We run field crews for vegetable growers and repair our own machines. We need a battery-driven, tracked carrier that straddles a crop row and takes our sprayers, cameras and crates on a flat deck.

1. Volume: 100 a year. Price aim: about €9,000 each, ex works.
2. Payload: 150 kg. The deck is at least 1.1 m wide and 1.0 m long, flush on top and no more than 850 mm high. Our clamps grip 40 mm square bar.
3. At its widest setting, a row 750 mm wide and 550 mm high passes untouched. Track centres can be set from 800 mm or less to 1,000 mm or more, in steps of at most 125 mm.
4. For our trailers: at most 1,550 mm wide, 1,300 mm long and 250 kg.
5. Mean ground pressure under full load: at most 20 kPa.
6. Speed: at least 2.5 km/h.
7. It climbs, stops from full speed and holds, either end downhill, without tipping over, also when power fails: on 30 degrees empty; with 150 kg on the middle of the deck, on 20 degrees if the load's centre is up to 200 mm above the deck, and on 15 degrees up to 350 mm.
8. At least an hour of level work per charge, from 48 V.
9. Mud, rain and hosing, -10 to 40 °C; electrics to IP55.
10. Control by radio, CAN or RS-485. A stop button within reach on each side.
11. Our mechanics set tracks and drives with hand tools, with no cover off. Wearing parts are bought standard parts or can be remade singly.

The maker will be a general machinery builder with cutting, forming, welding, machining and coating in house, and regular suppliers of castings, forgings, mouldings, rubber, gears and electronics.

**Design reasoning**

**What the row and the slope ask for**

I start with the loads. I budget 190 kg for the machine, but the parts add up to about 218 kg, so I calculate with that. Laden it is 368 kg, or 3.6 kN. On 20 degrees gravity pulls with 3,600 × sin 20 = 1.23 kN. Soft ground at 20 % rolling resistance adds 0.68 kN. Skid steering on a grip of 0.7 is hardest at the narrowest gauge.

The crop needs a clear tunnel, so nothing may join the tracks except the deck. That gives two self-contained track modules, each with its own motor, driver and battery, under a flat grid.

For the gauge I compare a telescopic deck with a fixed deck under which the modules move. Telescoping tubes of two sizes can't have flush tops, and the payload clamps would shift. I take the fixed deck: 1,300 × 1,120 mm of 40 × 40 × 2 tube in S235, which suits the clamps. The whole payload at the middle of a member that spans 1,220 mm between the side rails gives at most 150 × 9.81 × 1.22 / 4 = 449 N m, or about 136 MPa at the vent hole.

Each module carries two posts with open saddles. Six holes at 50 pitch at each end of two deck members give five settings, from 1,120 down to 720 mm between track centres. Two M16 bolts hold each saddle. At 60 N m each clamps with 60 / (0.2 × 0.016) = 19 kN, which would crush a 2 mm wall, so a 22 × 17 sleeve is welded into every hole and sees about 122 MPa. The bolts screw into a 16 mm far ear and press through bushes that pass the near ear freely, so neither ear bends. Bonded shims take up welding error.

**Keeping the motor out of the mud**

A gear motor at the drive axle would save a chain. But its 130 mm motor flange, centred 24 mm below the output, would hang 94 mm above the ground, and the reducer, 112 mm along its output, would stand beside the track. I put it on top of the track frame and drive down by a chain drive that, with its guard, stands only 63 mm outside the frame.

The motor gives 2 kW at 3,000 rpm, or 6.4 N m. A 30:1 reducer and 13:16 sprockets make 36.9:1, so the axle turns at 81 rpm. Ten teeth at 60 mm pitch give 0.81 m/s, or 2.9 km/h. The driver is set to 173 N m at the axle, with 242 for seconds. That is 1.81 kN a track. The hardest case, turning while climbing 20 degrees laden at the narrowest gauge, needs 0.95 kN for the climb and 0.7 × 3.38 × 0.74 / (4 × 0.72) = 0.61 for the turn, or 1.56 in all. On that grip a track slips sooner, at 0.7 × 3.38 / 2 = 1.18, so the motor is strong enough. But the machine can't make that turn, and I ask the buyer whether turning on gentler ground will do. The reducer carries 141 N m of its 250.

The chain pulls 173 / 0.0407 = 4.25 kN. A 530 O-ring chain breaks at 42 kN. The pull acts 36.5 mm outside the bearing. At peak that bends the 30 mm C45 axle with 217 N m, or 82 MPa; with the torque added it sees about 115. Fatigue at its shoulder and keyseats has still to be worked out. Each sprocket has two keys; with 0.75 for uneven sharing their flanks see at most 71 MPa at rated torque.

A cartridge with its own 6006 bearing supports the output shaft close to the upper sprocket, so the reducer isn't left with the whole overhung moment. With the shaft's far end held in the reducer, that bearing takes about 4.25 × 162 / 125.5 = 5.5 kN at rated pull. With a catalogue rating near 13 kN it lasts some 2,000 hours at continuous full pull; level work needs far less. It is a standard part.

The gear motor stands on a folded bracket inside and a welded S355 shoe on the chain side. Both slide in slots: 28 mm to tighten, 4 to slacken, moved by a jack bolt outside the covers. The four holding bolts are reached through a window in the inner side plate only, because the outer plate carries the shoe's load.

**A long foot under a high load**

Pressure and tipping both ask for a long flat track. A 150 mm rubber track, flat for 740 mm, gives 3,600 / (2 × 150 × 740) = 16 kPa.

The front support has to lie far forward, right under the drive wheel. A through axle there would meet the wheel: the centres are 96 mm apart and the teeth reach 99. So two narrow nose rollers run on stub pins, one either side. Behind them come three road rollers and the idler.

I estimate the empty mass centre at 367 mm high and 340 behind the nose rollers. With 150 kg centred 200 above the deck it rises to about 600, with some 360 mm to the idler. Stopping at 1 m/s² on 20 degrees needs 0.47 × 600 = 282 mm of lever, and 322 remain even with the idler fully slackened.

All rollers sit between two 4 mm S355 cheeks, which makes the running gear one bolted unit. It is lifted between the frame's side plates, slid 62 mm rearward and shimmed there. One M12 screw moves the idler 35 mm slacker or 25 tighter.

The rollers are nylon on aluminium hubs, since nylon swells and would lose its bearing seats. The price aim decides their process. A road roller's wall goes from 6 to 28 mm, which moulds badly, and a tool of perhaps €10,000 would add €17 to each of 600 rollers in the first year. I turn them from cast bar. The drive wheel is milled nylon, driven through five 14 mm steel bushes: 173 / (5 × 0.039) = 887 N each, or 2.9 MPa on the nylon.

For the same reason frames, cheeks and covers are laser-cut sheet and plate with no tooling, and most plates turn over to serve either module.

**One wet bay, one dry bay**

Each housing is folded from 2 mm 5052 aluminium. A welded bulkhead parts it. The drive bay is drained and ventilated, and its motor, reducer, brake, driver and fan carry their own seals. At rated load they give off about 365 W; 70 m³/h takes that out at a rise of 16 K. Battery, contactor and controller sit in a gasketed bay with a raised floor.

One conduit links the modules under the deck with 24 V, CAN and the feeds of brakes and contactors; the stop buttons' leads join it at a tee. Packs stay electrically separate. Motor leads lie in loops, so the gear motor can slide without pulling its plugs. At a stop the drivers ramp down in 0.8 s and 0.33 m, then the brakes close; after 1.2 s delayed contacts cut the power to drivers and brakes in any case.

**Building and servicing**

Deck, trestles, frames and housings are welded and coated first. The gear motor is bolted to the frame, and the bench-wired housing is lowered over it. Then come the trestle, the running gear with its track, sprockets and chain, and the chain's guard. The deck then drops into the saddles and is bolted, and the conduit is tied up under it last. To change the gauge, the mechanic opens the conduit's outer ties, draws four bolts a side and pushes the module along.

**Check against the brief**

- Volume: met; nothing made in house needs a mould or casting die.
- Price: not costed; parts and hours must be priced before an offer goes out. Tool-free sheet work, turned rollers, shared plates and bought drive units serve it.
- Deck and payload: sizes met, and strength at rest; 1,300 × 1,120, 730 high, about 136 of S235's 235 MPa. Jolts, and fatigue at the vent hole and the eyes' welds, aren't covered by that and need their own sum. Ties round the middle member would stand 1.3 mm proud, and a flat-bottomed crate would touch them first. So the conduit's ties pass through eyes welded under that member, and the top is flush.
- Row: met; 906 mm between bolt heads, about 860 at the conduit elbows, and about 620 high under the conduit.
- Gauge: met; 720 to 1,120 in steps of 100.
- Size: met; 1,433 wide over the chain guards' screws, 1,141 long.
- Mass: about 218 kg by estimate; to be weighed.
- Ground pressure: met; 16 kPa, 17 with the idler slackened.
- Speed: met; 2.9 km/h.
- Slopes: torque is met. Climbing 30 degrees on soft ground would take a grip of 0.78; to be tested. At the 0.7 I reckon with it slips there, so I ask the buyer: will firm ground do, with rolling resistance up to 0.7 − tan 30 = 12 %? The ramped stop holds by calculation, also empty on 30 degrees (0.695 × 367 = 255 of 340 mm) and with the load 350 up on 15 (0.373 × 658 = 246 of 322); to be tested. If power fails at speed, the brakes alone must stop it. At 3 N m each they would overdo it: 2 × 3 × 36.9 / 0.0955 = 2.3 kN, and 2.3 kN × 0.6 m exceeds the righting moment. The uphill end might lift by nearly 10 degrees, and with the idler slackened it goes over at arctan(322 / 600) − 20 = 8. Up to about 3.48 × 322 / 658 = 1.7 kN (load 350 up, on 15 degrees) no end lifts on any of the three slopes, and holding takes 1.23. So each brake is bedded in and set to 2 N m within 10 %. Together they grip with 1.39 to 1.70 kN, at least 1.13 times the laden pull on 20 degrees. The rotors, at an estimated 0.0011 kg m² each, act like 2 × 0.0011 × (36.9 / 0.0955)² = 330 kg at the tracks, so on firm ground the weakest pair needs 0.81² × 698 / (2 × 160) = 1.4 m to stop there. Soft ground brakes too: with the strongest pair 1.23 + 0.53 × (1.70 + 0.68 − 1.23) = 1.84 kN act on the tracks, and with the track tight an end lifts at 3.38 × 357 / 600 = 2.0. With the idler fully slackened that falls to 1.8, so the machine mustn't be driven like that. Friction in reducer and chain adds to the brakes' grip; it must be reckoned in, with the measured mass centre, before the brakes' setting is released. The margins are narrow, so this stop is to be tested with care, also with worn and damp brakes.
- Endurance: 1.9 kWh allows 1.9 kW for an hour, and straight driving on soft level ground takes 0.2 × 3.6 × 0.81 = 0.58 at the tracks, without losses and turns; to be tested. At full power it lasts half an hour.
- Weather: to be tested. The controller depends on the hatch gasket.
- Control: to be tested. The radio receiver and a socket for CAN and RS-485 are fitted; the hand transmitter isn't included. The stop circuit needs its link and reset key under CAN and RS-485 too, so a matching one must be added to the delivery.
- Stop buttons: met; they stand 28 mm beyond the deck at every gauge.
- Repair: met for both adjustments. Track, chain and bearings are bought; rollers, drive wheel and sprockets can be machined singly. Changing a pack means twelve hatch screws and two on the pack, so daily charging goes through an outside socket.

I also accept no suspension. An open chain would draw in fingers and sleeves, and the operator's risk assessment can't make up for that. So each chain has a fixed guard of 2 mm aluminium, screwed to two posts inside the chain's loop. The jack bolt stays outside it. Three 6 mm slots show both runs of the chain, and a 5 mm key put through them moves the chain and tells its slack. The guard's rim is open by 10 mm where the shoe's tab passes, some 75 mm from the nearest place where the chain runs onto a sprocket. Behind a slot that wide ISO 13857 asks for 80 mm. So before release the tab must be milled down to 6 mm and the opening narrowed to 8, behind which 20 mm is enough; the model still has the wider one. The width limit still leaves (1,550 − 1,433) / 2 = 58 mm a side. Whether mud packs behind the guard is to be tested.

design.py (build123d, millimetres) builds the pieces and their assembly, and ends with product, the parts list, where each made piece names the folder of its shop programs. Part 1 of 4:

FILE: design.py
"""Tracked gantry chassis: a grid deck on two skid-steered track modules.

x runs across the machine, y from the chain end to the idler end, z up.
Within a module, u is measured from the middle of its track, outward.
"""
from functools import cache
from math import acos, atan2, cos, degrees, dist, pi, radians, sin, sqrt, tan, tau

from build123d import *


# ---------------------------------------------------------------- deck
TUBE, TUBE_WALL, TUBE_CORNER = 40, 2, 3  # EN 10305-5 square tube
DECK_WIDTH, DECK_LENGTH, DECK_TOP = 1300, 1120, 730
DECK_Z = DECK_TOP - TUBE / 2
MEMBER_Y = (20, 265, 565, 960, DECK_LENGTH - TUBE / 2)  # centres of the five cross members
MEMBER_LENGTH = DECK_WIDTH - 2 * TUBE
RUN_X = 185
RUN_LENGTHS = tuple(b - a - TUBE for a, b in zip(MEMBER_Y, MEMBER_Y[1:4]))
GAUGE, GAUGE_STEP, GAUGE_HOLES, GAUGE_HOLE = 1120, 50, 6, 17
GAUGE_TRAVEL = (GAUGE_HOLES - 2) * GAUGE_STEP
GAUGE_HOLE_X = tuple(GAUGE / 2 + GAUGE_STEP * (0.5 - k) for k in range(GAUGE_HOLES))
LONG_BOLT = 110  # the inner gauge bolt of each front saddle
GAUGE_BOLT = 80  # the other six, all alike and short enough to be drawn past the rear member
SLEEVE_D, SLEEVE_HOLE = 22, 22.2  # welded into each gauge hole, so that the bolts don't crush the tube
# A stop button hangs under each side rail, so that its head stands out beyond the deck at every gauge.
STOP_X, STOP_Y, STOP_Z, STOP_TAB = 646, 675, 666, (40, 5)  # the tab's outer face, the button's axis; the tab's width and thickness
LEAD_CLIP, LEAD_CLIP_X, LEAD_CLIP_Z, STOP_LEAD = (16, 7), (270, 415, 560), 701, 5  # hold the buttons' leads behind the middle member
VENT = 4  # lets the air out of a closed tube while it is welded, and water out afterwards

# ---------------------------------------------------------------- track frame
FRAME_WIDTH, FRAME_TOP, SIDE_PLATE, TOP_PLATE = 188, 356, 5, 5
FRAME_INSIDE = FRAME_WIDTH / 2 - SIDE_PLATE
CLAMP_D = 44  # the spacers and shims that the cross pins' bolts clamp across the slots
SHIM, PIN_SHIM = 1, (CLAMP_D, 14, 40)  # fill the room that the running gear has a side; the paddle's diameter, its tab's width and reach
CARRIAGE_U = FRAME_INSIDE - SHIM
FRAME_FRONT, FRAME_REAR = -20, 1000
FOOT_LENGTH, FOOT_PLATE, END_BLOCK = 100, 8, 15
FOOT_Y = (FRAME_FRONT + FOOT_LENGTH / 2, FRAME_REAR - FOOT_LENGTH / 2)
FOOT_SCREWS = (156, 78)
FRAME_MIDDLE = (FRAME_FRONT + FRAME_REAR) / 2
TOP_LENGTH = FRAME_REAR - FRAME_FRONT - 2 * FOOT_LENGTH
BLOCK_WINDOW = (132, 70)
AXLE_SLOT, AXLE_HOLE, PIN_HOLE, PIN_SLOT_END = 34, 40, 17, 738
SPANNER_WINDOW = (146, 30, 190, 333)  # length, height, y, z: in the inner plate only; it reaches the gear motor's four bolts
EDGE_BREAK = 0.3  # cut edges that a hand meets are broken before coating: short plates in the tumbler, long ones with a chamfer mill

# ---------------------------------------------------------------- trestle
POST_Y = (MEMBER_Y[0], MEMBER_Y[3])
# The gauge bolts press the tube against the tapped ear through bushes that pass the other ear freely, so no ear is bent.
# A shim on each tapped ear is picked from 0 to 4 in steps of 0.5, until the module slides between its two members with under 0.5 of play:
# that takes up 4 either way between trestle and deck. The tube's round corners lead it in.
SADDLE_SHIM, SADDLE_SHIM_HEIGHT = 2, 36
SADDLE_WIDTH, SADDLE_GAP, SADDLE_SEAT, SADDLE_EAR = 80, TUBE + 2 * SADDLE_SHIM, 8, 6
GAUGE_BUSH, BUSH_HOLE = SADDLE_EAR + 2 * SADDLE_SHIM + 1, SLEEVE_D + 1  # long enough to keep the head off the ear without a shim
TAPPED_EAR = 16  # one diameter of thread for the gauge bolts
SADDLE_Z = DECK_TOP - TUBE - SADDLE_SEAT
POST_Z = FRAME_TOP + FOOT_PLATE
POST_LENGTH = SADDLE_Z - POST_Z
POST_DRAIN = 8  # a post's vent lies this far above its foot, just clear of the weld, and faces the housing
POST_VENT_X = POST_LENGTH / 2 - POST_DRAIN
TIE_Z, TIE_LENGTH = 613, POST_Y[1] - POST_Y[0] - TUBE
GUSSET = (55, 35, 5)  # along the foot, up the post, thick

# ---------------------------------------------------------------- track
TRACK_WIDTH, TRACK_PITCH, TRACK_LINKS = 150, 60, 36
CARCASS, CORD_DEPTH, TREAD = 16, 7.5, 17
WINDOW = (32, 24)  # along, across
GUIDE_LUG, GUIDE_U = (26, 16, 16), 25  # along, across, high
TREAD_LUG = ((-5, 13), (17, 13), (17, 19), (26, 20), (26, 35), (17, 36), (16, 48), (5, 71), (-17, 71), (-6, 44))
WHEEL_BASE_Z = CARCASS + TREAD

# ---------------------------------------------------------------- running gear
DRIVE_Y, DRIVE_Z = 101, 183
DRIVE_TEETH, DRIVE_RIM, DRIVE_TIP, DRIVE_WIDTH = 10, 176, 198, 22
DRIVE_TOOTH = (25, 16)  # at the rim, at the tip
PIN_Y, PIN_Z = (225, 445, 665), 237
CARRIER_D, CARRIER_WAIST = 84, 48
# Two narrow nose rollers, either side of the drive wheel, bring the first bearing point 340 ahead of the mass centre.
# It is rated to stop from full speed, either end downhill, by its ramp or by its brakes alone: on 30 degrees empty, and with 150 kg
# on the middle of the deck on 20 degrees while the load's centre is up to 200 above the deck, or on 15 degrees up to 350.
NOSE_Y, ROAD_PITCH, ROAD_D, ROAD_WAIST = 115, 185, 110, 66
ROAD_Y = tuple(NOSE_Y + k * ROAD_PITCH for k in (1, 2, 3))
ROAD_Z = WHEEL_BASE_Z + ROAD_D / 2
NOSE_U, NOSE_FOOT, NOSE_SHIM = (30, 64), (44, 5), (28, 20, 2)  # the ends of its hub, its pin's foot, DIN 988 rings
IDLER_Y, IDLER_D, IDLER_WAIST = 855, 176, 90  # where a new track is tight
IDLER_Z = WHEEL_BASE_Z + IDLER_D / 2
ROLLER_WIDTH, LUG_GROOVE = 104, 68
CHEEK_U, CHEEK, SLIDE_PLAY = 66, 4, 0.2
CHEEK_EDGE, FORK_CORNER = 24, 16  # metal round the axles' centres, and round the fork's cross bar
FORK_U = CHEEK_U - SLIDE_PLAY - CHEEK
SLACKEN, TIGHTEN = 35, 25  # idler travel; beyond a new track it takes up 50, or 2.3 %
TENSION_Z, TENSION_BAR_Y, TENSION_NUT_Y = 170, 640, 700
TENSION_BAR, TENSION_HEIGHT, TENSION_TAB = 16, 40, 24
CHEEK_WINDOWS = ((255, 425, 116, 220), (465, 686, 116, 204))  # y0, y1, z0, z1
FORK_TAP = (6, 16)  # thread, depth
END_RELIEF = 0.5  # axles and pins end this far short of what their bolts clamp
AXLE_END_U = CHEEK_U + CHEEK - END_RELIEF
SHAFT_PLAY, LASER_PLAY, LEAD_IN = 0.1, 0.3, 0.5
METAL_PRESS, RING_PLAY = 0.01, 0.02  # under an inner ring, round an outer ring that stands still
SLIP_FIT, TURNED_FIT = 0.03, 0.05  # under a keyed hub whose bore is ground, or turned
# Nylon swells with heat and damp, so the rollers' bearings sit in aluminium hubs. The nylon is shrunk on hot over a diamond knurl,
# whose crests stand 0.6, or over 1 %, above its bore; the knurl is not drawn
# The knurl is a band in the hub's middle, and the ends are relieved, so that the nylon doesn't close the seats.
WHEEL_HUB, CARRIER_HUB = (54, 42), (42, 32)  # outside, and bore between the bearings
KNURL_BANDS = {"Wheel hub": 52, "Carrier hub": 60, "Nose hub": 10}
# Only the outer rings, which turn, are pressed; the inner rings slide on (g6) and are clamped. Of their clearance C4 (20 um at the least,
# 23 in the 6805) the road rollers and idlers lose 7 um, the nose rollers 13 and the clamped carrier rollers 15, and 5 more at -10 C.
TYRE_PRESS, SEAT_PRESS, INNER_PLAY = 0.08, 0.02, 0.01  # under the nylon, before knurling; round an outer ring, tight to 57 C; in an inner ring
# Sealed ball bearings, ISO 15: bore, inner ring's outside, outside, width
WHEEL_BEARING, DRIVE_BEARING, CARRIER_BEARING = (20, 28.6, 47, 14), (30, 38.2, 55, 13), (25, 28.8, 37, 7)
WHEEL_SEAT_U = ROLLER_WIDTH / 2 - WHEEL_BEARING[3]
CARRIER_SEAT_U = ROLLER_WIDTH / 2 - CARRIER_BEARING[3]
NOSE_SEATS_U = (NOSE_U[0], NOSE_U[0] + WHEEL_BEARING[3] + NOSE_SHIM[2])
# The cross pins' M16 bolts are tightened to 60 N m, or 19 kN: 46 MPa where a frame spacer bridges the cheek's slot, 137 on the
# C45 sleeves and 117 on the pin's collar. No face of that stack yields under 150 N m.
PIN_COLLAR, RING_EDGE = 30, 0.6  # collar and sleeves bear on the whole face of the inner ring, and their chamfer clears its seal
# Spacers: bore, outside, length, outer chamfer
SPACERS = {
    "Road spacer": (20, 28, CHEEK_U - ROLLER_WIDTH / 2, 0.8),
    "Idler spacer": (20, 28, FORK_U - ROLLER_WIDTH / 2, 0.8),
    "Carrier sleeve": (25, PIN_COLLAR, CHEEK_U - ROLLER_WIDTH / 2, RING_EDGE),
    "Fork sleeve": (25, PIN_COLLAR, FORK_U - ROLLER_WIDTH / 2, RING_EDGE),
    "Frame spacer": (25, CLAMP_D, CARRIAGE_U - CHEEK_U - CHEEK, LEAD_IN),
}
AXLE_TAP, PIN_TAP = (10, 26), (16, 32)  # thread, depth

# ---------------------------------------------------------------- drive axle and chain
FLANGE_D, FLANGE_LIP, FLANGE_BOLTS = 96, 4, 54  # bearing flange
FLANGE_THICK, FLANGE_SPIGOT = CARRIAGE_U - CHEEK_U - CHEEK, (66, 6)  # its spigot sits in the cheek
FLANGE_SCREWS, FLANGE_SINK, SCREW_SUNK = 80, 11.8, 0.3  # two countersunk screws hold it there
CIRCLIP, CIRCLIP_GROOVE = (58, 49, 2), 2.15  # DIN 472 for a bore of 55
DRIVE_SEAT_U = CARRIAGE_U - FLANGE_LIP - DRIVE_BEARING[3]
FLOATING_SEAT_U = DRIVE_SEAT_U - 1  # the chain side's bearing locates the axle; the other floats in its flange
SHAFT_D, HUB_BORE, AXLE_COLLAR, SHAFT_ROOT = 30, 35, 40, 1  # SHAFT_ROOT: the radius in each shoulder
HUB_D, HUB_FLANGE, HUB_FLANGE_THICK, HUB_BOSS = 52, 96, 10, 33
HUB_BOLTS, HUB_BOLT_CIRCLE, WHEEL_WINDOWS, WHEEL_WINDOW_CIRCLE = 5, 78, 30, 132
WHEEL_BUSH, BACKING_RING = (14, 8.4, DRIVE_WIDTH), (54, 3)  # the screws clamp steel bushes, which drive the nylon; the ring's bore and thickness
HUB_START_U = -DRIVE_WIDTH / 2 - HUB_FLANGE_THICK - HUB_BOSS
KEYS, KEY_ROOM = {SHAFT_D: (8, 7, 4), HUB_BORE: (10, 8, 5)}, 3.3  # DIN 6885 by shaft: width, height, sunk
SPROCKET_KEY, HUB_KEY, REDUCER_KEY = 36, 63, 80  # each sprocket has two square-ended keys: 71 MPa on their flanks at rated torque, 100 at peak
SPROCKET_SEAT = SPROCKET_KEY + KEYS[SHAFT_D][0] + 0.5  # runs out at the shaft's end
# Sealed 530 chain, 5/8 x 3/8 inch: it breaks at ten times the rated pull of 4.25 kN, and seven times the peak
CHAIN_PITCH, CHAIN_ROLLER, CHAIN_INSIDE, CHAIN_LINKS = 15.875, 10.16, 9.53, 50
CHAIN_PLATE, CHAIN_PIN, CHAIN_SEAL = (15, 2.4), (5.3, 24), 1
CHAIN_U = 114
AXLE_TEETH, OUTPUT_TEETH, TOOTH_WIDTH, TOOTH_SEAT, TOOTH_RISE = 16, 13, 8.7, 5.2, 4
SEAT_ANGLE, TOOTH_FLANK, FLANK_ANGLE = 130, 25, 16  # ISO 606 tooth gap: the seat's arc, the flank's radius, and its arc to beyond the tip
SPROCKET_HUB, SPROCKET_START_U, SPROCKET_END_U = 47, 95, 132
SPACERS["Sprocket spacer"] = (SHAFT_D, 37, SPROCKET_START_U - CARRIAGE_U + FLANGE_LIP, 0.8)
SHAFT_END_U = SPROCKET_END_U - END_RELIEF
SPROCKET_KEY_U = (SPROCKET_START_U + SHAFT_END_U) / 2
HUB_KEY_U = (HUB_START_U + DRIVE_WIDTH / 2) / 2
SHAFT_TAP = (12, 26)

# ---------------------------------------------------------------- gear motor
OUTPUT_Y, OUTPUT_Z, REDUCER_U, REDUCER_RATIO = 191, 450, 8, 30
INPUT_DROP, REDUCER_FACE, REDUCER_HOLLOW, REDUCER_REACH = 24, 53, 56, 120  # helical-bevel reducer
REDUCER_SPIGOT, REDUCER_BOLT_CIRCLE = (80, 4), 95
MOTOR_Y, MOTOR_Z = OUTPUT_Y + REDUCER_REACH, OUTPUT_Z - INPUT_DROP
MOTOR_FLANGE, MOTOR_FLANGE_THICK, MOTOR_SPIGOT, MOTOR_BOLT_CIRCLE, MOTOR_SHAFT = 130, 12, 110, 145, 22  # 130 frame
MOTOR_LENGTH, MOTOR_D, MOTOR_TAIL = 170, 124, 15
# Each brake is bedded in and set to 2 N m within 10 %. The two hold 1.39 to 1.70 kN at the tracks: at least 1.13 times the loaded machine's
# pull on 20 degrees, and too little to throw it over.
BRAKE_D, BRAKE_LENGTH, BRAKE_BOLT_CIRCLE = 87, 42, 72
ENCODER_D, ENCODER_LENGTH, ENCODER_BOLTS = 44, 28, 56
# The motor's 6.4 N m would give 217 at the axle. Its driver is set to 173, at which the loaded tracks slip, and to 1.4 times that for seconds.
MOTOR_RPM, AXLE_TORQUE, OVERLOAD = 3000, 173, 1.4
RATIO = REDUCER_RATIO * AXLE_TEETH / OUTPUT_TEETH
CARTRIDGE_D, CARTRIDGE_U = 110, (REDUCER_U + REDUCER_FACE, 86)  # holds the bearing that takes the chain's pull off the reducer
BRACKET_U = {-1: REDUCER_U - REDUCER_FACE, 1: DRIVE_SEAT_U}  # one on the reducer's inner face, one on the cartridge
BRACKET, BRACKET_BEND, BRACKET_WIDTH, BRACKET_FOOT = 6, 8, 104, 40
BRACKET_FOOT_HOLES = [(-26, y) for y in (-28, 28)]  # from the face that it lies on
BRACKET_BOLTS = [(BRACKET_U[way] + way * u, OUTPUT_Y + y) for way in (-1, 1) for u, y in BRACKET_FOOT_HOLES]
CHAIN_SLACKEN, CHAIN_TIGHTEN = 4, 28  # a jack bolt slides the gear motor rearward, which takes up 2.6 % of the chain
# The chain side stands on a welded shoe, which reaches over the outer plate and ahead of the chain's front run.
# At peak torque its web sees 170 MPa and the frame top 130, both S355; the S235 bracket 110 and the side plates under 90.
SHOE, SHOE_U, SHOE_Y = 8, (BRACKET_U[1] - BRACKET_FOOT, FRAME_WIDTH / 2), (OUTPUT_Y - 79, OUTPUT_Y + 63)
SHOE_LAND, SHOE_TAB, SHOE_BUSH = 6, 30, (18, 8.4, 8)  # the bushes bring its bolts' heads below the inner pair, for the spanner
# The jack lies outside the covers and behind the chain: its lug hangs under the shoe's tab, and its tip bears on a stop on the outer plate.
JACK_LUG, JACK_STOP, JACK_BOLT = (24, 24, 8), (24, 18, 8), 50
JACK_U, JACK_Y, JACK_Z = FRAME_WIDTH / 2 + 14, SHOE_Y[1] - JACK_LUG[2], FRAME_TOP - 13
JACK_TIP_Y = JACK_Y - CHAIN_SLACKEN - 2
OUTPUT_COLLAR = 36
# Each chain has a fixed guard, on two posts inside the chain's loop. It clears the chain through the whole take-up, and the jack lies outside it.
GUARD_U, GUARD_POSTS, GUARD_POST_D = (FRAME_WIDTH / 2 + 2, 147), [(126, 252), (158, 335)], 16  # the rim's inner edge and the face; the posts' y and z
GUARD_ROOM = CHAIN_PLATE[0] / 2 + 4  # from the chain's pitch line to the rim
GUARD_VIEW = (143, 293, 104, 3)  # the slots' middle in y and z, their length and count

# ---------------------------------------------------------------- housing
# A bulkhead parts it in two: the drive bay is ventilated and drained, and holds sealed units only; the battery bay is shut tight.
HOUSING_WIDTH, HOUSING_FRONT, HOUSING_REAR, HOUSING_TOP = 184, 81, 881, 590
SHEET, SHEET_BEND, RETURN_FLANGE, CORNER_GAP = 2, 2.5, 24, 0.2
GASKET, GASKET_FITTED, GASKET_CORNERS, GASKET_INSET = 3, 2, (3, 4), 2
HATCH_U = HOUSING_WIDTH / 2 - SHEET
RETURN_U = HATCH_U - GASKET_FITTED
WALL_U = SHEET - HOUSING_WIDTH / 2  # inside of the inner wall
HOUSING_MIDDLE = (HOUSING_FRONT + HOUSING_REAR) / 2
HOUSING_FOOT, HOUSING_FOOT_Y = (22, 460), 330  # a strip along the inner wall, screwed to the frame from below
HOUSING_FOOT_U, HOUSING_FOOT_HOLES = WALL_U + HOUSING_FOOT[0] / 2, [(0, y) for y in (-200, 0, 200)]
HOUSING_SCREWS = [(HOUSING_FOOT_U, HOUSING_FOOT_Y + y) for _, y in HOUSING_FOOT_HOLES]
BULKHEAD_Y, FLOOR_Z, MULLION = 590, 376, 40
BAY_U, BAY_Y = (WALL_U + RETURN_U - SHEET) / 2, (BULKHEAD_Y + SHEET, HOUSING_REAR - RETURN_FLANGE)  # the bay's middle; the ends of its opening
SILL, SILL_HEIGHT, SILL_LENGTH, SILL_PITCH = 5, 17, 260, 80
SILLS = [(RETURN_U - SILL, 415), (RETURN_U - SHEET - SILL, 725)]  # u and y, under the motor lid and behind the hatch's rail
SILL_HOLES_Y = [(k - 1.5) * SILL_PITCH for k in range(4)]
COVER_END, LID_END, LID_GAP, DRAIN_GAP = 305, 570, 1, 3  # the shaft cover, the motor lid and the hatch follow each other
LID_EDGE, MULLION_EDGE, SIDE_SCREW_Z, HATCH_SPACER = 14, 9, (420, 520), (8, 4.3, GASKET_FITTED)  # the spacers set the gasket's squeeze
CLINCH_NUTS, STUD_HOLE = {4: (5.4, 7.9), 5: (6.4, 8.7)}, 4  # by thread: hole and body
SILL_SCREW_Z, TOP_SCREW_Z = FRAME_TOP + 11, HOUSING_TOP - LID_EDGE
SILL_SCREW_Y = [middle + y for _, middle in SILLS for y in SILL_HOLES_Y]
MULLION_Y = BAY_Y[0] - MULLION
RAIL_NUTS = [(y, z) for y in (MULLION_Y + MULLION_EDGE, BAY_Y[0] - MULLION_EDGE) for z in SIDE_SCREW_Z]
HOUSING_NUTS = [(y, TOP_SCREW_Z) for y in [SILL_SCREW_Y[0] - SILL_PITCH] + SILL_SCREW_Y] + [
    (y, z) for y in (HOUSING_FRONT + LID_EDGE, HOUSING_REAR - LID_EDGE) for z in SIDE_SCREW_Z]
SIDE_SCREWS = HOUSING_NUTS + RAIL_NUTS + [(y, SILL_SCREW_Z) for y in SILL_SCREW_Y]
COVER_SCREWS, LID_SCREWS, HATCH_SCREWS = ([p for p in SIDE_SCREWS if start < p[0] < end] for start, end in
                                          ((HOUSING_FRONT, COVER_END), (COVER_END, LID_END), (LID_END, HOUSING_REAR)))
SHAFT_SLOT, SHOE_NOTCH = 41, (SHOE_Y[1] + CHAIN_TIGHTEN + 2, FRAME_TOP + SHOE + 2)  # both open to the front; the notch's end and top
LOUVRE, LOUVRE_PITCH, OUTLET, OUTLET_AT = 6, 9, (150, 8), (195, 522)  # the outlet's length and count of slots
FAN, FAN_BORE, FAN_SCREWS, FAN_AT = (92, 25), 88, 82.5, (500, 516)
GLAND_Y, GLAND_Z, CONDUIT = 510, 560, 25
ELBOW_KNEE, ELBOW_RISE = 9, 60
# The conduit's ties pass through eyes under the middle member, so that the deck is flush; the second and fourth eyes serve the narrower gauges.
TIE_EYE, TIE_GAP, TIE_EYE_X = (18, 4.5, 3), (10, 2.5), (-345, -145, 35, 145, 345)  # length, height, thickness; the tie's room along and up
CONDUIT_Y, CONDUIT_Z, CONDUIT_TIES = MEMBER_Y[2], 671, TIE_EYE_X[::2]
TEE_X, TEE_LENGTH, TEE_SOCKET, TEE_BRANCH = CONDUIT_TIES[1] + 18, 80, (28, 16), (16, 26, 11)  # the stop buttons' leads leave the conduit here
ISOLATOR_AT, CHARGE_AT, BUS_AT, ANTENNA_AT = (52, 545), (52, 472), (-52, 472), (-52, 560)  # u and z in the rear wall
PANEL_THREAD, PANEL_SEAL, SEAL_FITTED = 22, (30, 22, 1.5), 1.2  # a rubber washer lies under each fitting of the battery bay
GROMMET_Z, GROMMET_HOLE, GROMMET_LIP = 535, 50, 3
# Its holes: u, z and the lead's diameter
GROMMET_LEADS = {"conduit": (0, 0, 10), "plus": (0, 15, 7), "minus": (0, -15, 7),
                 "brake": (-13, -8, 5), "CAN": (-13, 8, 5), "fan": (13, -8, 5)}

# ---------------------------------------------------------------- electrics
BATTERY, BATTERY_U, BATTERY_PLAY = (146, 210, 118), -6, 0.5  # it slides straight out by its handle, between two guides
BATTERY_Y, BATTERY_FACE_U = sum(BAY_Y) / 2, BATTERY_U + BATTERY[0] / 2
EAR, EAR_SCREWS, EAR_SPAN, GUIDE_HEIGHT = 3, 236, 252, 40  # the pack's ears are screwed to the guides' ends
BATTERY_SOCKET = (18, 60, 24, 96)  # stands out, long, high, above the floor
DRIVER_AT, DRIVER_SCREWS = (388, 529), (56, 178)  # on the inner wall: centre (y, z), then its studs' spacing along z and y
PANEL, PANEL_AT = (258, 111), (726, 529.5)  # wired on the bench, then hung on four studs over the pack
PANEL_STUDS = [(606, 484), (845, 484), (653, 556), (741, 539)]
# Units on the panel, given like the driver
RELAY_AT, RELAY_SCREWS = (610, 542), (74, 0)
STRIP_AT, STRIP_SCREWS = (634, 542), (74, 0)
FUSE_AT, FUSE_SCREWS = (698, 515), (0, 90)
CONTACTOR_AT, CONTACTOR_SCREWS = (704, 558), (0, 70)
CONVERTER_AT, CONVERTER_SCREWS = (803, 542), (0, 84)
BOARD_AT, BOARD, BOARD_SCREWS, BOARD_STANDOFF, STANDOFF_HOLE = (803, 542), (84, 100, 1.6), (74, 90), 8, 4.2
BOARD_CORNER, BOARD_PLUGS = 3, {"24 V": (-25, 41), "modules": (0, -41), "bus": (0, 41), "receiver": (25, 41)}
RECEIVER, RECEIVER_AT = (40, 70, 22), (-2, 540)  # on the rear wall

# Metric threads: pitch, clearance hole
THREADS = {3: (0.5, 3.4), 4: (0.7, 4.5), 5: (0.8, 5.5), 6: (1, 6.6), 8: (1.25, 9), 10: (1.5, 11), 12: (1.75, 13), 16: (2, 17)}
LEFT, RIGHT = SIDES = (-1, 1)
WAYS = (-1, 1)  # inward, outward
ON_BASE = (Align.CENTER, Align.CENTER, Align.MIN)
HANGING = (Align.CENTER, Align.CENTER, Align.MAX)


# ================================================================ geometry helpers
def pitch_radius(teeth):
    return CHAIN_PITCH / 2 / sin(pi / teeth)


def spread(centre, spacing):
    """The corners of a rectangle about a centre; a spacing of 0 gives a pair, or one."""
    return sorted({(centre[0] + a * spacing[0] / 2, centre[1] + b * spacing[1] / 2) for a in (-1, 1) for b in (-1, 1)})


def polar(r, angle, centre=(0, 0)):
    return (centre[0] + r * cos(angle), centre[1] + r * sin(angle))


def circle_of(diameter, count, start=0):
    return [polar(diameter / 2, radians(start) + k * tau / count) for k in range(count)]


def wraps(wheels):
    """For a band laid anticlockwise round wheels (y, z, r): the angles at which it meets and leaves each."""
    leave = [atan2(b[1] - a[1], b[0] - a[0]) - acos((a[2] - b[2]) / dist(a[:2], b[:2])) for a, b in zip(wheels, wheels[1:] + wheels[:1])]
    return [(leave[k - 1] % tau, leave[k - 1] % tau + (leave[k] - leave[k - 1]) % tau) for k in range(len(wheels))]


def stations(wheels, count, shift=0.0, steps=None):
    """Evenly pitched places (y, z, outward angle) along that band, the first at the front of the first wheel.
    steps: how much of the band each wheel takes up in a radian, if not its radius."""
    steps, angles, legs = steps or [w[2] for w in wheels], wraps(wheels), []
    for k, (wheel, (meet, leave)) in enumerate(zip(wheels, angles)):
        following = wheels[(k + 1) % len(wheels)]
        legs.append((steps[k] * (leave - meet), wheel, wheel, meet, leave))
        legs.append((dist(polar(wheel[2], leave, wheel), polar(following[2], leave, following)), wheel, following, leave, leave))
    total, found = sum(leg[0] for leg in legs), []
    for n in range(count):
        s = (steps[0] * (pi - angles[0][0]) + (n + shift) * total / count) % total
        for length, a, b, meet, leave in legs:
            if s <= length:
                between = [p + (q - p) * s / length for p, q in zip(a, b)]
                angle = meet + (leave - meet) * s / length
                found.append((*polar(between[2], angle, between), angle))
                break
            s -= length
    return found


def band_face(wheels, grown):
    """All that lies inside a band round the wheels, each grown by so much."""
    angles = wraps(wheels)
    with BuildSketch() as face:
        with BuildLine():
            for k, (wheel, (meet, leave)) in enumerate(zip(wheels, angles)):
                r, following = wheel[2] + grown, wheels[(k + 1) % len(wheels)]
                ThreePointArc(*(polar(r, a, wheel) for a in (meet, (meet + leave) / 2, leave)))
                Line(polar(r, leave, wheel), polar(following[2] + grown, leave, following))
        make_face()
    return face.sketch


def outline(corners, plane=Plane.XY):
    """A face through corners (x, y) or (x, y, radius)."""
    with BuildSketch(plane) as face:
        with BuildLine():
            Polyline(*[c[:2] for c in corners], close=True)
        make_face()
        for x, y, radius in (c for c in corners if len(c) == 3):
            fillet(face.vertices().sort_by_distance((x, y, 0))[0], radius)
    return face.sketch


def bent_section(points, thickness, radius, plane):
    """The section of a folded sheet, from the corners of its middle line and its inside radius."""
    with BuildSketch(plane) as section:
        with BuildLine():
            FilletPolyline(*points, radius=radius + thickness / 2)
        trace(line_width=thickness)
    return section.sketch


def stepped(start, *steps, edge=LEAD_IN, bore=False, root=0):
    """A turned contour as points (r, z), from steps (diameter, up to z). Standing corners are chamfered; a slight rise is a ramp.
    root: the radius in each shoulder, whose point is then (r, z, radius)."""
    way, points, z = -1 if bore else 1, [], start
    for k, (d, end) in enumerate(steps):
        r, corners = d / 2, []
        for n, place, inward in ((k - 1, z, edge), (k + 1, end, -edge)):
            rise = way * (d - steps[n][0]) / 2 if 0 <= n < len(steps) else r
            if rise > 0:
                corners.append([(r - way * edge, place)] * (rise > edge) + [(r, place + inward)])
            else:
                corners.append([(r, place, root) if 0 < root < -rise else (r, place)])
        points += corners[0] + corners[1][::-1]
        z = end
    return points


def half_section(outside, inside=None):
    """The face that is revolved about Z to give a turned piece."""
    inside = inside or [(0, outside[0][1]), (0, outside[-1][1])]
    return outline(outside + inside[::-1], Plane.XZ)


def drill_depth(thread, depth):
    return depth + 3 * THREADS[thread][0]


def end_tap(thread, depth, z, way):
    """Half section of a blind tapped hole on the axis, from the end at z that faces this way."""
    core, deep = (thread - THREADS[thread][0]) / 2, drill_depth(thread, depth)
    points = [(0, 0), (thread / 2, 0), (thread / 2, depth), (core, depth), (core, deep), (0, deep + core / tan(radians(59)))]
    return outline([(r, z - way * t) for r, t in points], Plane.XZ)


def keyseat(shaft, z, length, way=1):
    """The floor of a round-ended keyseat on the +Y (way 1) or -Y side of a shaft along Z."""
    width, _, sunk = KEYS[shaft]
    with BuildSketch(Plane((0, way * (shaft / 2 - sunk), z), x_dir=(0, 0, 1), z_dir=(0, way, 0))) as floor:
        SlotOverall(length, width)
    return floor.sketch


def keyway(bore, z, way=1):
    """The section of a hub's keyway, on the +Y (way 1) or -Y side of its bore."""
    with BuildSketch(Plane.XY.offset(z)) as section:
        Rectangle(KEYS[bore][0], bore / 2 + KEY_ROOM, rotation=90 - 90 * way, align=(Align.CENTER, Align.MIN))
    return section.sketch


def clear(thread):
    return THREADS[thread][1] / 2


# ================================================================ deck and trestles
def square_tube(length, mitred=False, gauge_holes=False, vents=(0,)):
    """A tube along X about its middle, vented underneath at each X of `vents`; a mitred one is long on its -Y side."""
    with BuildPart() as tube:
        with BuildSketch(Plane.YZ):
            RectangleRounded(TUBE, TUBE, TUBE_CORNER)
            RectangleRounded(TUBE - 2 * TUBE_WALL, TUBE - 2 * TUBE_WALL, TUBE_CORNER - TUBE_WALL, mode=Mode.SUBTRACT)
        extrude(amount=length / 2, both=True)
        if mitred:
            for end in (-1, 1):
                split(bisect_by=Plane((end * (length - TUBE) / 2, 0, 0), z_dir=(-end, -1, 0)))
        if gauge_holes:
            with BuildSketch(Plane.XZ):
                with Locations(*[(side * x, 0) for side in SIDES for x in GAUGE_HOLE_X]):
                    Circle(SLEEVE_HOLE / 2)
            extrude(amount=TUBE, both=True, mode=Mode.SUBTRACT)
        for x in vents:
            with Locations((x, 0)):
                Cylinder(VENT / 2, TUBE, align=HANGING, mode=Mode.SUBTRACT)
    return tube.part


def make_deck_rail():
    return square_tube(DECK_LENGTH, mitred=True)


def make_front_member():
    """Its mitres open into the side rails, which vent it."""
    return square_tube(DECK_WIDTH, mitred=True, gauge_holes=True, vents=())


def make_rear_member():
    return square_tube(DECK_WIDTH, mitred=True)


def make_gauge_member():
    return square_tube(MEMBER_LENGTH, gauge_holes=True)


def make_cross_member():
    return square_tube(MEMBER_LENGTH)


def make_front_run():
    return square_tube(RUN_LENGTHS[0])


def make_middle_run():
    return square_tube(RUN_LENGTHS[1])


def make_rear_run():
    return square_tube(RUN_LENGTHS[2])


def make_post():
    return square_tube(POST_LENGTH, vents=(POST_VENT_X,))


def make_tie_tube():
    return square_tube(TIE_LENGTH)


def make_crush_sleeve():
    return ring(SLEEVE_D, GAUGE_HOLE, TUBE)


def drilled_plate(size, thickness, holes=(), radius=0, corner=0):
    """A rectangular plate about the origin, on z = 0, with holes of one size."""
    with BuildPart() as plate:
        with BuildSketch() as face:
            Rectangle(*size)
            if corner:
                fillet(face.vertices(), corner)
            if holes:
                with Locations(*holes):
                    Circle(radius, mode=Mode.SUBTRACT)
        extrude(amount=thickness)
    return plate.part


EAR_HEIGHT = TUBE + SADDLE_SEAT
EAR_HOLES = spread((0, SADDLE_SEAT / 2), (GAUGE_STEP, 0))


def make_saddle_seat():
    return drilled_plate((SADDLE_WIDTH, SADDLE_GAP), SADDLE_SEAT)


def make_saddle_ear():
    return drilled_plate((SADDLE_WIDTH, EAR_HEIGHT), SADDLE_EAR, EAR_HOLES, BUSH_HOLE / 2, corner=2)


def make_tapped_ear():
    return drilled_plate((SADDLE_WIDTH, EAR_HEIGHT), TAPPED_EAR, EAR_HOLES, 16 / 2, corner=2)


def make_saddle_shim():
    holes = spread((0, (TUBE - SADDLE_SHIM_HEIGHT) / 2), (GAUGE_STEP, 0))
    return drilled_plate((SADDLE_WIDTH, SADDLE_SHIM_HEIGHT), SADDLE_SHIM, holes, clear(16), corner=2)


def make_gauge_bush():
    return ring(SLEEVE_D, GAUGE_HOLE, GAUGE_BUSH)


def make_stop_tab():
    """Drawn in y and z about its button."""
    half, top = STOP_TAB[0] / 2, DECK_TOP - TUBE - STOP_Z
    with BuildPart() as tab:
        with BuildSketch():
            add(outline([(-half, top), (-half, -half, 12), (half, -half, 12), (half, top)]))
            Circle(PANEL_THREAD / 2 + 0.25, mode=Mode.SUBTRACT)
        extrude(amount=STOP_TAB[1])
    return tab.part


def make_foot_plate():
    return drilled_plate((FRAME_WIDTH, FOOT_LENGTH), FOOT_PLATE, spread((0, 0), FOOT_SCREWS), clear(10), corner=2)


def make_gusset():
    along, up, thick = GUSSET
    with BuildPart() as gusset:
        # The heel is clipped to clear the post's weld.
        extrude(outline([(5, 0), (along, 0), (along, 2), (2, up), (0, up), (0, 5)]), thick, dir=(0, 0, 1))
    return gusset.part


# ================================================================ track frame
def frame_plate(window):
    """Drawn in the machine's y and z. The fork at the nose lets the drive axle slide in."""
    jaw = AXLE_SLOT / 2
    with BuildPart() as plate:
        with BuildSketch():
            add(outline([(FRAME_FRONT, FRAME_TOP), (FRAME_FRONT, FRAME_TOP - END_BLOCK), (-3, 262, 40), (56, DRIVE_Z + jaw),
                         (60, DRIVE_Z + jaw), (60, 137, 14), (160, 135, 10), (198, 190, 60), (830, 202, 80), (FRAME_REAR, 302, 20), (FRAME_REAR, FRAME_TOP)]))
            with Locations((DRIVE_Y - 30, DRIVE_Z)):
                SlotCenterToCenter(60, AXLE_SLOT, mode=Mode.SUBTRACT)
            with Locations((DRIVE_Y, DRIVE_Z)):
                Circle(AXLE_HOLE / 2, mode=Mode.SUBTRACT)
            with Locations(*spread((DRIVE_Y, DRIVE_Z), (FLANGE_BOLTS, FLANGE_BOLTS))):
                Circle(clear(8), mode=Mode.SUBTRACT)
            with Locations(*[(y, PIN_Z) for y in PIN_Y[:2]]):
                Circle(PIN_HOLE / 2, mode=Mode.SUBTRACT)
            with Locations(((PIN_Y[2] - SLACKEN + PIN_SLOT_END) / 2, PIN_Z)):
                SlotCenterToCenter(PIN_SLOT_END - PIN_Y[2] + SLACKEN, PIN_HOLE, mode=Mode.SUBTRACT)
            if window:
                with Locations(SPANNER_WINDOW[2:]):
                    RectangleRounded(*SPANNER_WINDOW[:2], 6, mode=Mode.SUBTRACT)
        extrude(amount=SIDE_PLATE)
    return plate.part


def make_side_plate():
    return frame_plate(window=True)


def make_outer_plate():
    """It is whole under the shoe, whose load it takes down to the drive axle."""
    return frame_plate(window=False)


def make_frame_top():
    """Drawn in u and y; turned over, it serves the other module."""
    with BuildPart() as plate:
        with BuildSketch():
            with Locations((0, FRAME_MIDDLE)):
                Rectangle(2 * FRAME_INSIDE, TOP_LENGTH)
            with Locations(*[(u, y + (CHAIN_TIGHTEN - CHAIN_SLACKEN) / 2) for u, y in BRACKET_BOLTS]):
                SlotCenterToCenter(CHAIN_SLACKEN + CHAIN_TIGHTEN, 2 * clear(8), rotation=90, mode=Mode.SUBTRACT)
            with Locations(*HOUSING_SCREWS):
                Circle(clear(5), mode=Mode.SUBTRACT)
        extrude(amount=TOP_PLATE)
    return plate.part


def make_end_block():
    with BuildPart() as block:
        add(drilled_plate((2 * FRAME_INSIDE, FOOT_LENGTH), END_BLOCK, spread((0, 0), FOOT_SCREWS), 10 / 2))
        with BuildSketch():
            RectangleRounded(*BLOCK_WINDOW, 10)
        extrude(amount=END_BLOCK, mode=Mode.SUBTRACT)
    return block.part


SILL_HOLES = [(y, SILL_SCREW_Z - FRAME_TOP - SILL_HEIGHT / 2) for y in SILL_HOLES_Y]


def make_sill():
    return drilled_plate((SILL_LENGTH, SILL_HEIGHT), SILL, SILL_HOLES, 4 / 2)


def make_jack_stop():
    return drilled_plate(JACK_STOP[:2], JACK_STOP[2])


def make_pin_shim():
    """Held by its tab, which points to -Y, until its bolt is through."""
    d, width, reach = PIN_SHIM
    with BuildPart() as shim:
        with BuildSketch():
            Circle(d / 2)
            RectangleRounded(width, reach, 3, align=(Align.CENTER, Align.MAX))
            Circle(PIN_HOLE / 2, mode=Mode.SUBTRACT)
        extrude(amount=SHIM)
    return shim.part


def make_flange_shim():
    """A horseshoe, open toward +X, that slides in round the drive axle."""
    with BuildPart() as shim:
        with BuildSketch():
            Circle(FLANGE_D / 2)
            with Locations((FLANGE_D / 2, 0)):
                SlotCenterToCenter(FLANGE_D, AXLE_HOLE, mode=Mode.SUBTRACT)
            with Locations(*FLANGE_HOLES):
                Circle(clear(8), mode=Mode.SUBTRACT)
        extrude(amount=SHIM)
    return shim.part


# ================================================================ running gear
CHEEK_TAPS = spread((DRIVE_Y, DRIVE_Z), (FLANGE_SCREWS, 0))


def make_roller_cheek():
    """Hangs on the three cross pins and the drive axle's flange, and carries the rollers; the idler fork slides in its two slots.
    A ratchet reaches the tension screw through the rear window."""
    travel, middle = SLACKEN + TIGHTEN, (TIGHTEN - SLACKEN) / 2
    corners = [(NOSE_Y, ROAD_Z), (ROAD_Y[-1], ROAD_Z), (IDLER_Y + TIGHTEN, IDLER_Z), (PIN_Y[2] + TIGHTEN, PIN_Z), (PIN_Y[0], PIN_Z)]
    with BuildPart() as cheek:
        with BuildSketch():
            add(band_face([(DRIVE_Y, DRIVE_Z, FLANGE_D / 2)] + [(y, z, CHEEK_EDGE) for y, z in corners], 0))
            for y0, y1, z0, z1 in CHEEK_WINDOWS:
                with Locations(((y0 + y1) / 2, (z0 + z1) / 2)):
                    RectangleRounded(y1 - y0, z1 - z0, 20, mode=Mode.SUBTRACT)
            with Locations((TENSION_NUT_Y + TENSION_BAR / 2, TENSION_Z)):
                Rectangle(TENSION_BAR + 2 * LASER_PLAY, TENSION_TAB + 2 * LASER_PLAY, mode=Mode.SUBTRACT)
            with Locations((DRIVE_Y, DRIVE_Z)):
                Circle((FLANGE_SPIGOT[0] + LASER_PLAY) / 2, mode=Mode.SUBTRACT)
            with Locations(*CHEEK_TAPS):
                Circle(5 / 2, mode=Mode.SUBTRACT)
            with Locations(*[(y, ROAD_Z) for y in (NOSE_Y, *ROAD_Y)]):
                Circle((WHEEL_BEARING[0] + LASER_PLAY) / 2, mode=Mode.SUBTRACT)
            with Locations(*[(y, PIN_Z) for y in PIN_Y[:2]]):
                Circle((CARRIER_BEARING[0] + LASER_PLAY) / 2, mode=Mode.SUBTRACT)
            for y, z, d in ((PIN_Y[2], PIN_Z, CARRIER_BEARING[0]), (IDLER_Y, IDLER_Z, WHEEL_BEARING[0])):
                with Locations((y + middle, z)):
                    SlotCenterToCenter(travel, d + LASER_PLAY, mode=Mode.SUBTRACT)
        extrude(amount=CHEEK)
    return cheek.part


def make_fork_plate():
    """Ties the idler's axle to the third cross pin; its window ends the travel on the tension nut."""
    corners = [(TENSION_BAR_Y, TENSION_Z - TENSION_HEIGHT / 2, FORK_CORNER), (IDLER_Y, IDLER_Z, CHEEK_EDGE), (PIN_Y[2], PIN_Z, CHEEK_EDGE), (TENSION_BAR_Y, PIN_Z, FORK_CORNER)]
    with BuildPart() as plate:
        with BuildSketch():
            add(band_face(corners, 0))
            with Locations((TENSION_NUT_Y + (TENSION_BAR + SLACKEN - TIGHTEN) / 2, TENSION_Z)):
                Rectangle(TENSION_BAR + SLACKEN + TIGHTEN, TENSION_HEIGHT + 2, mode=Mode.SUBTRACT)
            with Locations((TENSION_BAR_Y + TENSION_BAR / 2, TENSION_Z)):
                Rectangle(TENSION_BAR + 2 * LASER_PLAY, TENSION_TAB + 2 * LASER_PLAY, mode=Mode.SUBTRACT)
            for y, z, d in ((PIN_Y[2], PIN_Z, CARRIER_BEARING[0]), (IDLER_Y, IDLER_Z, WHEEL_BEARING[0])):
                with Locations((y, z)):
                    Circle((d + LASER_PLAY) / 2, mode=Mode.SUBTRACT)
        extrude(amount=CHEEK)
    return plate.part


def tabbed_bar(shoulder_u, hole, end_taps=None):
    """A cross bar whose tabs sit in the slots of two plates."""
    end = shoulder_u + CHEEK - END_RELIEF
    with BuildPart() as bar:
        with BuildSketch():
            Rectangle(2 * shoulder_u, TENSION_HEIGHT)
            Rectangle(2 * end, TENSION_TAB)
            Circle(hole / 2, mode=Mode.SUBTRACT)
        extrude(amount=TENSION_BAR)
        for way in WAYS if end_taps else ():
            with Locations(Plane.YZ * Pos(0, TENSION_BAR / 2)):
                add(revolve(end_tap(*end_taps, way * end, way), Axis.Z, mode=Mode.PRIVATE), mode=Mode.SUBTRACT)
    return bar.part


def make_tension_bar():
    return tabbed_bar(FORK_U, 2 * clear(12), FORK_TAP)


def make_tension_nut():
    return tabbed_bar(CHEEK_U, 12)


def roller_hub(hub, band, bearing, rib, ends=(-ROLLER_WIDTH / 2, ROLLER_WIDTH / 2)):
    """Two seats and a rib between the outer rings; the inner rings are clamped, so neither bearing can walk out."""
    seat, relieved, middle = bearing[2] - SEAT_PRESS, hub[0] - TURNED_FIT, sum(ends) / 2
    return (stepped(ends[0], (relieved, middle - band / 2), (hub[0] + TYRE_PRESS, middle + band / 2), (relieved, ends[1])),
            stepped(ends[0], (seat, rib[0]), (hub[1], rib[1]), (seat, ends[1]), bore=True))


def spool(rim, waist, hub):
    """Two rims that run on the track, either side of its guide lugs."""
    return (stepped(-ROLLER_WIDTH / 2, (rim, -LUG_GROOVE / 2), (waist, LUG_GROOVE / 2), (rim, ROLLER_WIDTH / 2), edge=2),
            stepped(-ROLLER_WIDTH / 2, (hub[0], ROLLER_WIDTH / 2), edge=1, bore=True))


def bearing_shaft(bearing, collar, seat_u, end_u, edge=LEAD_IN):
    """A collar between two bearing seats, and ends that the bearings slide over."""
    d, out = bearing[0], seat_u + bearing[3]
    return stepped(-end_u, (d - SHAFT_PLAY, -out), (d - INNER_PLAY, -seat_u), (collar, seat_u), (d - INNER_PLAY, out), (d - SHAFT_PLAY, end_u), edge=edge)


# Turned contours: outside, inside
ROAD_ROLLER = spool(ROAD_D, ROAD_WAIST, WHEEL_HUB)
IDLER = spool(IDLER_D, IDLER_WAIST, WHEEL_HUB)
CARRIER_ROLLER = spool(CARRIER_D, CARRIER_WAIST, CARRIER_HUB)
NOSE_ROLLER = stepped(LUG_GROOVE / 2, (ROAD_D, NOSE_U[1]), edge=2), stepped(LUG_GROOVE / 2, (WHEEL_HUB[0], NOSE_U[1]), edge=1, bore=True)
ROLLER_HUBS = {
    "Wheel hub": roller_hub(WHEEL_HUB, KNURL_BANDS["Wheel hub"], WHEEL_BEARING, (-WHEEL_SEAT_U, WHEEL_SEAT_U)),
    "Carrier hub": roller_hub(CARRIER_HUB, KNURL_BANDS["Carrier hub"], CARRIER_BEARING, (-CARRIER_SEAT_U, CARRIER_SEAT_U)),
    "Nose hub": roller_hub(WHEEL_HUB, KNURL_BANDS["Nose hub"], WHEEL_BEARING, (NOSE_SEATS_U[1] - NOSE_SHIM[2], NOSE_SEATS_U[1]), NOSE_U),
}
WHEEL_AXLE = bearing_shaft(WHEEL_BEARING, 25, WHEEL_SEAT_U, AXLE_END_U)
CROSS_PIN = bearing_shaft(CARRIER_BEARING, PIN_COLLAR, CARRIER_SEAT_U, CARRIAGE_U - END_RELIEF, RING_EDGE)
NOSE_PIN = stepped(NOSE_U[0] - NOSE_SHIM[2] + END_RELIEF, (WHEEL_BEARING[0] - SHAFT_PLAY, NOSE_U[0]), (WHEEL_BEARING[0] - INNER_PLAY, NOSE_SEATS_U[1] + WHEEL_BEARING[3]),
                   (NOSE_SHIM[0], CHEEK_U - NOSE_FOOT[1]), (NOSE_FOOT[0], CHEEK_U), (WHEEL_BEARING[0] - SHAFT_PLAY, AXLE_END_U))

def turned(outside, inside=None, taps=(), keyseats=()):
    """taps: (thread, depth, way) in the ends; keyseats: (shaft diameter, z, length, way)."""
    with BuildPart() as piece:
        revolve(half_section(outside, inside), Axis.Z)
        for thread, depth, way in taps:
            revolve(end_tap(thread, depth, outside[-1 if way > 0 else 0][1], way), Axis.Z, mode=Mode.SUBTRACT)
        for seat in keyseats:
            extrude(keyseat(*seat), seat[0] / 2, mode=Mode.SUBTRACT)
    return piece.part


def make_road_roller():
    return turned(*ROAD_ROLLER)


def make_idler():
    return turned(*IDLER)


def make_carrier_roller():
    return turned(*CARRIER_ROLLER)


def make_nose_roller():
    return turned(*NOSE_ROLLER)


def make_wheel_hub():
    return turned(*ROLLER_HUBS["Wheel hub"])


def make_carrier_hub():
    return turned(*ROLLER_HUBS["Carrier hub"])


def make_nose_hub():
    return turned(*ROLLER_HUBS["Nose hub"])


def make_nose_pin():
    """A stub axle, tapped right through; its wide foot is bolted flat to the cheek."""
    return turned(NOSE_PIN, [(AXLE_TAP[0] / 2, NOSE_PIN[0][1]), (AXLE_TAP[0] / 2, AXLE_END_U)])


def make_wheel_axle():
    return turned(WHEEL_AXLE, taps=[(*AXLE_TAP, -1), (*AXLE_TAP, 1)])


def make_cross_pin():
    return turned(CROSS_PIN, taps=[(*PIN_TAP, -1), (*PIN_TAP, 1)])


def spacer_contours(name):
    """The outer chamfer keeps a spacer off its bearing's seal."""
    bore, outside, length, edge = SPACERS[name]
    return stepped(0, (outside, length), edge=edge), stepped(0, (bore, length), edge=0.3, bore=True)


def make_road_spacer():
    return turned(*spacer_contours("Road spacer"))


def make_idler_spacer():
    return turned(*spacer_contours("Idler spacer"))


def make_carrier_sleeve():
    return turned(*spacer_contours("Carrier sleeve"))


def make_fork_sleeve():
    return turned(*spacer_contours("Fork sleeve"))


def make_frame_spacer():
    return turned(*spacer_contours("Frame spacer"))


def make_sprocket_spacer():
    return turned(*spacer_contours("Sprocket spacer"))


TRACK_WHEELS = [(DRIVE_Y, DRIVE_Z, DRIVE_RIM / 2), (NOSE_Y, ROAD_Z, ROAD_D / 2), (IDLER_Y, IDLER_Z, IDLER_D / 2),
                (PIN_Y[2], PIN_Z, CARRIER_D / 2), (PIN_Y[0], PIN_Z, CARRIER_D / 2)]


def track_frames(shift):
    """A plane at each pitch of the cords: x along the track, y across it, z outward."""
    cords = [(y, z, r + CORD_DEPTH) for y, z, r in TRACK_WHEELS]
    return [Plane((y, z, 0), x_dir=(-sin(a), cos(a), 0), z_dir=(cos(a), sin(a), 0)) for y, z, a in stations(cords, TRACK_LINKS, shift)]


def make_track():
    """Rubber track 150 x 60, drawn in the machine's y and z: drive windows, paired guide lugs and swept tread lugs."""
    root = 5  # lugs start this deep in the carcass, so that they follow it round the wheels
    with BuildPart() as link:
        for side in SIDES:
            lug = outline([(along, side * across) for along, across in TREAD_LUG[::side]], Plane.XY.offset(CARCASS - CORD_DEPTH - root))
            extrude(lug, TREAD + root + 1, taper=9)
        with BuildSketch(Plane.XY.offset(root - CORD_DEPTH).rotated((180, 0, 0))):
            with GridLocations(0, 2 * GUIDE_U, 1, 2):
                Rectangle(*GUIDE_LUG[:2])
        extrude(amount=GUIDE_LUG[2] + root, taper=9)
        Box(16, 42, CARCASS - CORD_DEPTH + 5, align=ON_BASE)  # ridge over the bar between two windows
    with BuildPart() as track:
        extrude(band_face(TRACK_WHEELS, CARCASS) - band_face(TRACK_WHEELS, 0), TRACK_WIDTH / 2, both=True)
        with Locations(*track_frames(0)):
            Box(*WINDOW, 2 * CARCASS, mode=Mode.SUBTRACT)
        with Locations(*track_frames(0.5)):
            add(link.part)
        extrude(band_face(TRACK_WHEELS, CARCASS + TREAD), TRACK_WIDTH, both=True, mode=Mode.INTERSECT)
    return track.part


# ================================================================ drive axle and chain
SPROCKET_SEATS = [(SHAFT_D, SPROCKET_KEY_U, SPROCKET_SEAT, way) for way in WAYS]
CHAIN_END = (SHAFT_D + METAL_PRESS, DRIVE_SEAT_U + DRIVE_BEARING[3]), (SHAFT_D - SLIP_FIT, SHAFT_END_U)  # both shafts end alike
DRIVE_AXLE = stepped(-FLOATING_SEAT_U - DRIVE_BEARING[3], (SHAFT_D + METAL_PRESS, -FLOATING_SEAT_U), (HUB_BORE, -FLOATING_SEAT_U + 4), (AXLE_COLLAR, HUB_START_U),
                     (HUB_BORE - TURNED_FIT, DRIVE_SEAT_U), *CHAIN_END, root=SHAFT_ROOT)
DRIVE_AXLE_KEYS = [(HUB_BORE, HUB_KEY_U, HUB_KEY, 1)] + SPROCKET_SEATS
OUTPUT_SHAFT = stepped(REDUCER_U - REDUCER_HOLLOW + END_RELIEF, (SHAFT_D - SLIP_FIT, REDUCER_U + REDUCER_HOLLOW), (OUTPUT_COLLAR, DRIVE_SEAT_U), *CHAIN_END, root=SHAFT_ROOT)
OUTPUT_KEY_U = REDUCER_U + 10
OUTPUT_SHAFT_KEYS = [(SHAFT_D, OUTPUT_KEY_U, REDUCER_KEY, 1)] + SPROCKET_SEATS
HUB = (stepped(HUB_START_U, (HUB_D, HUB_START_U + HUB_BOSS), (HUB_FLANGE, -DRIVE_WIDTH / 2), (HUB_D - SHAFT_PLAY, DRIVE_WIDTH / 2)),
       stepped(HUB_START_U, (HUB_BORE, DRIVE_WIDTH / 2), edge=SHAFT_ROOT, bore=True))
HUB_HOLES = circle_of(HUB_BOLT_CIRCLE, HUB_BOLTS, 90)
HUB_SET_SCREW_U = HUB_START_U + HUB_BOSS / 2
FLANGE_LENGTH, GROOVE_Z = FLANGE_THICK + FLANGE_SPIGOT[1], FLANGE_LIP + DRIVE_BEARING[3]
BEARING_FLANGE = (stepped(0, (FLANGE_D, FLANGE_THICK), (FLANGE_SPIGOT[0], FLANGE_LENGTH)),
                  stepped(0, (DRIVE_BEARING[2] - 6, FLANGE_LIP), (DRIVE_BEARING[2] + RING_PLAY, FLANGE_LENGTH), bore=True))
FLANGE_HOLES, FLANGE_SINKS = spread((0, 0), (FLANGE_BOLTS, FLANGE_BOLTS)), spread((0, 0), (0, FLANGE_SCREWS))
WHEEL_WINDOW_AT = circle_of(WHEEL_WINDOW_CIRCLE, HUB_BOLTS, -90)


def make_drive_axle():
    return turned(DRIVE_AXLE, taps=[(*SHAFT_TAP, 1)], keyseats=DRIVE_AXLE_KEYS)


def make_output_shaft():
    return turned(OUTPUT_SHAFT, taps=[(*SHAFT_TAP, -1), (*SHAFT_TAP, 1)], keyseats=OUTPUT_SHAFT_KEYS)


def make_hub():
    with BuildPart() as hub:
        revolve(half_section(*HUB), Axis.Z)
        extrude(keyway(HUB_BORE, HUB_START_U), DRIVE_WIDTH / 2 - HUB_START_U, mode=Mode.SUBTRACT)
        with Locations(*HUB_HOLES):
            Hole(8 / 2)
        with BuildSketch(Plane.XZ):
            with Locations((0, HUB_SET_SCREW_U)):
                Circle(8 / 2)
        extrude(amount=HUB_D, mode=Mode.SUBTRACT)  # set screw, opposite the key
    return hub.part


def make_backing_ring():
    with BuildPart() as backing:
        add(ring(HUB_FLANGE, *BACKING_RING))
        with Locations(*HUB_HOLES):
            Hole(clear(8))
    return backing.part


def make_bearing_flange():
    """Along Z from the face that lies toward the side plate."""
    with BuildPart() as flange:
        revolve(half_section(*BEARING_FLANGE), Axis.Z)
        with Locations((0, 0, GROOVE_Z)):
            Cylinder(CIRCLIP[0] / 2, CIRCLIP_GROOVE, align=ON_BASE, mode=Mode.SUBTRACT)
        with Locations(*FLANGE_HOLES):
            Hole(8 / 2)
        with Locations(*[Pos(x, y) * Rot(180, 0, 0) for x, y in FLANGE_SINKS]):
            CounterSinkHole(clear(5), FLANGE_SINK / 2, FLANGE_THICK, counter_sink_angle=90)
    return flange.part


def make_drive_wheel():
    """Its rim runs between the guide lugs, and its teeth enter the track's windows."""
    rim, tip = DRIVE_RIM / 2, DRIVE_TIP / 2
    with BuildPart() as wheel:
        with BuildSketch() as face:
            Circle(rim)
            with PolarLocations(rim - 1, DRIVE_TEETH, start_angle=90):
                Trapezoid(DRIVE_TOOTH[0], tip - rim + 1, degrees(atan2(tip - rim + 1, (DRIVE_TOOTH[0] - DRIVE_TOOTH[1]) / 2)),
                          rotation=-90, align=(Align.CENTER, Align.MIN))
            fillet([v for v in face.vertices() if abs(v.center().length - rim) < 0.01 and abs(v.Y) > 1], 5.5)
            fillet([v for v in face.vertices() if v.center().length > tip], 3)
            Circle(HUB_D / 2, mode=Mode.SUBTRACT)
            with Locations(*HUB_HOLES):
                Circle(WHEEL_BUSH[0] / 2, mode=Mode.SUBTRACT)
            with Locations(*WHEEL_WINDOW_AT):
                Circle(WHEEL_WINDOWS / 2, mode=Mode.SUBTRACT)
        extrude(amount=DRIVE_WIDTH / 2, both=True)
    return wheel.part


def sprocket_blank(teeth):
    """Hub, and a rim that tapers to lead the chain on."""
    tip, near, far = pitch_radius(teeth) + TOOTH_RISE, CHAIN_U - TOOTH_WIDTH / 2, CHAIN_U + TOOTH_WIDTH / 2
    rim = [(tip - 5, near), (tip, near + 1.2), (tip, far - 1.2), (tip - 5, far)]
    outside = stepped(SPROCKET_START_U, (SPROCKET_HUB, near), (2 * tip, far), (SPROCKET_HUB, SPROCKET_END_U))
    return outside[:3] + rim + outside[-3:], stepped(SPROCKET_START_U, (SHAFT_D, SPROCKET_END_U), bore=True)


def tooth_gap(teeth):
    """One ISO 606 gap, on +Y: the mouth of a flank, where that meets the seat, and the flank's centre."""
    roller, slant = (0, pitch_radius(teeth)), radians(SEAT_ANGLE / 2 - 90)
    centre = polar(TOOTH_SEAT + TOOTH_FLANK, slant, roller)
    return polar(TOOTH_FLANK, pi + slant - radians(FLANK_ANGLE), centre), polar(TOOTH_SEAT, slant, roller), centre
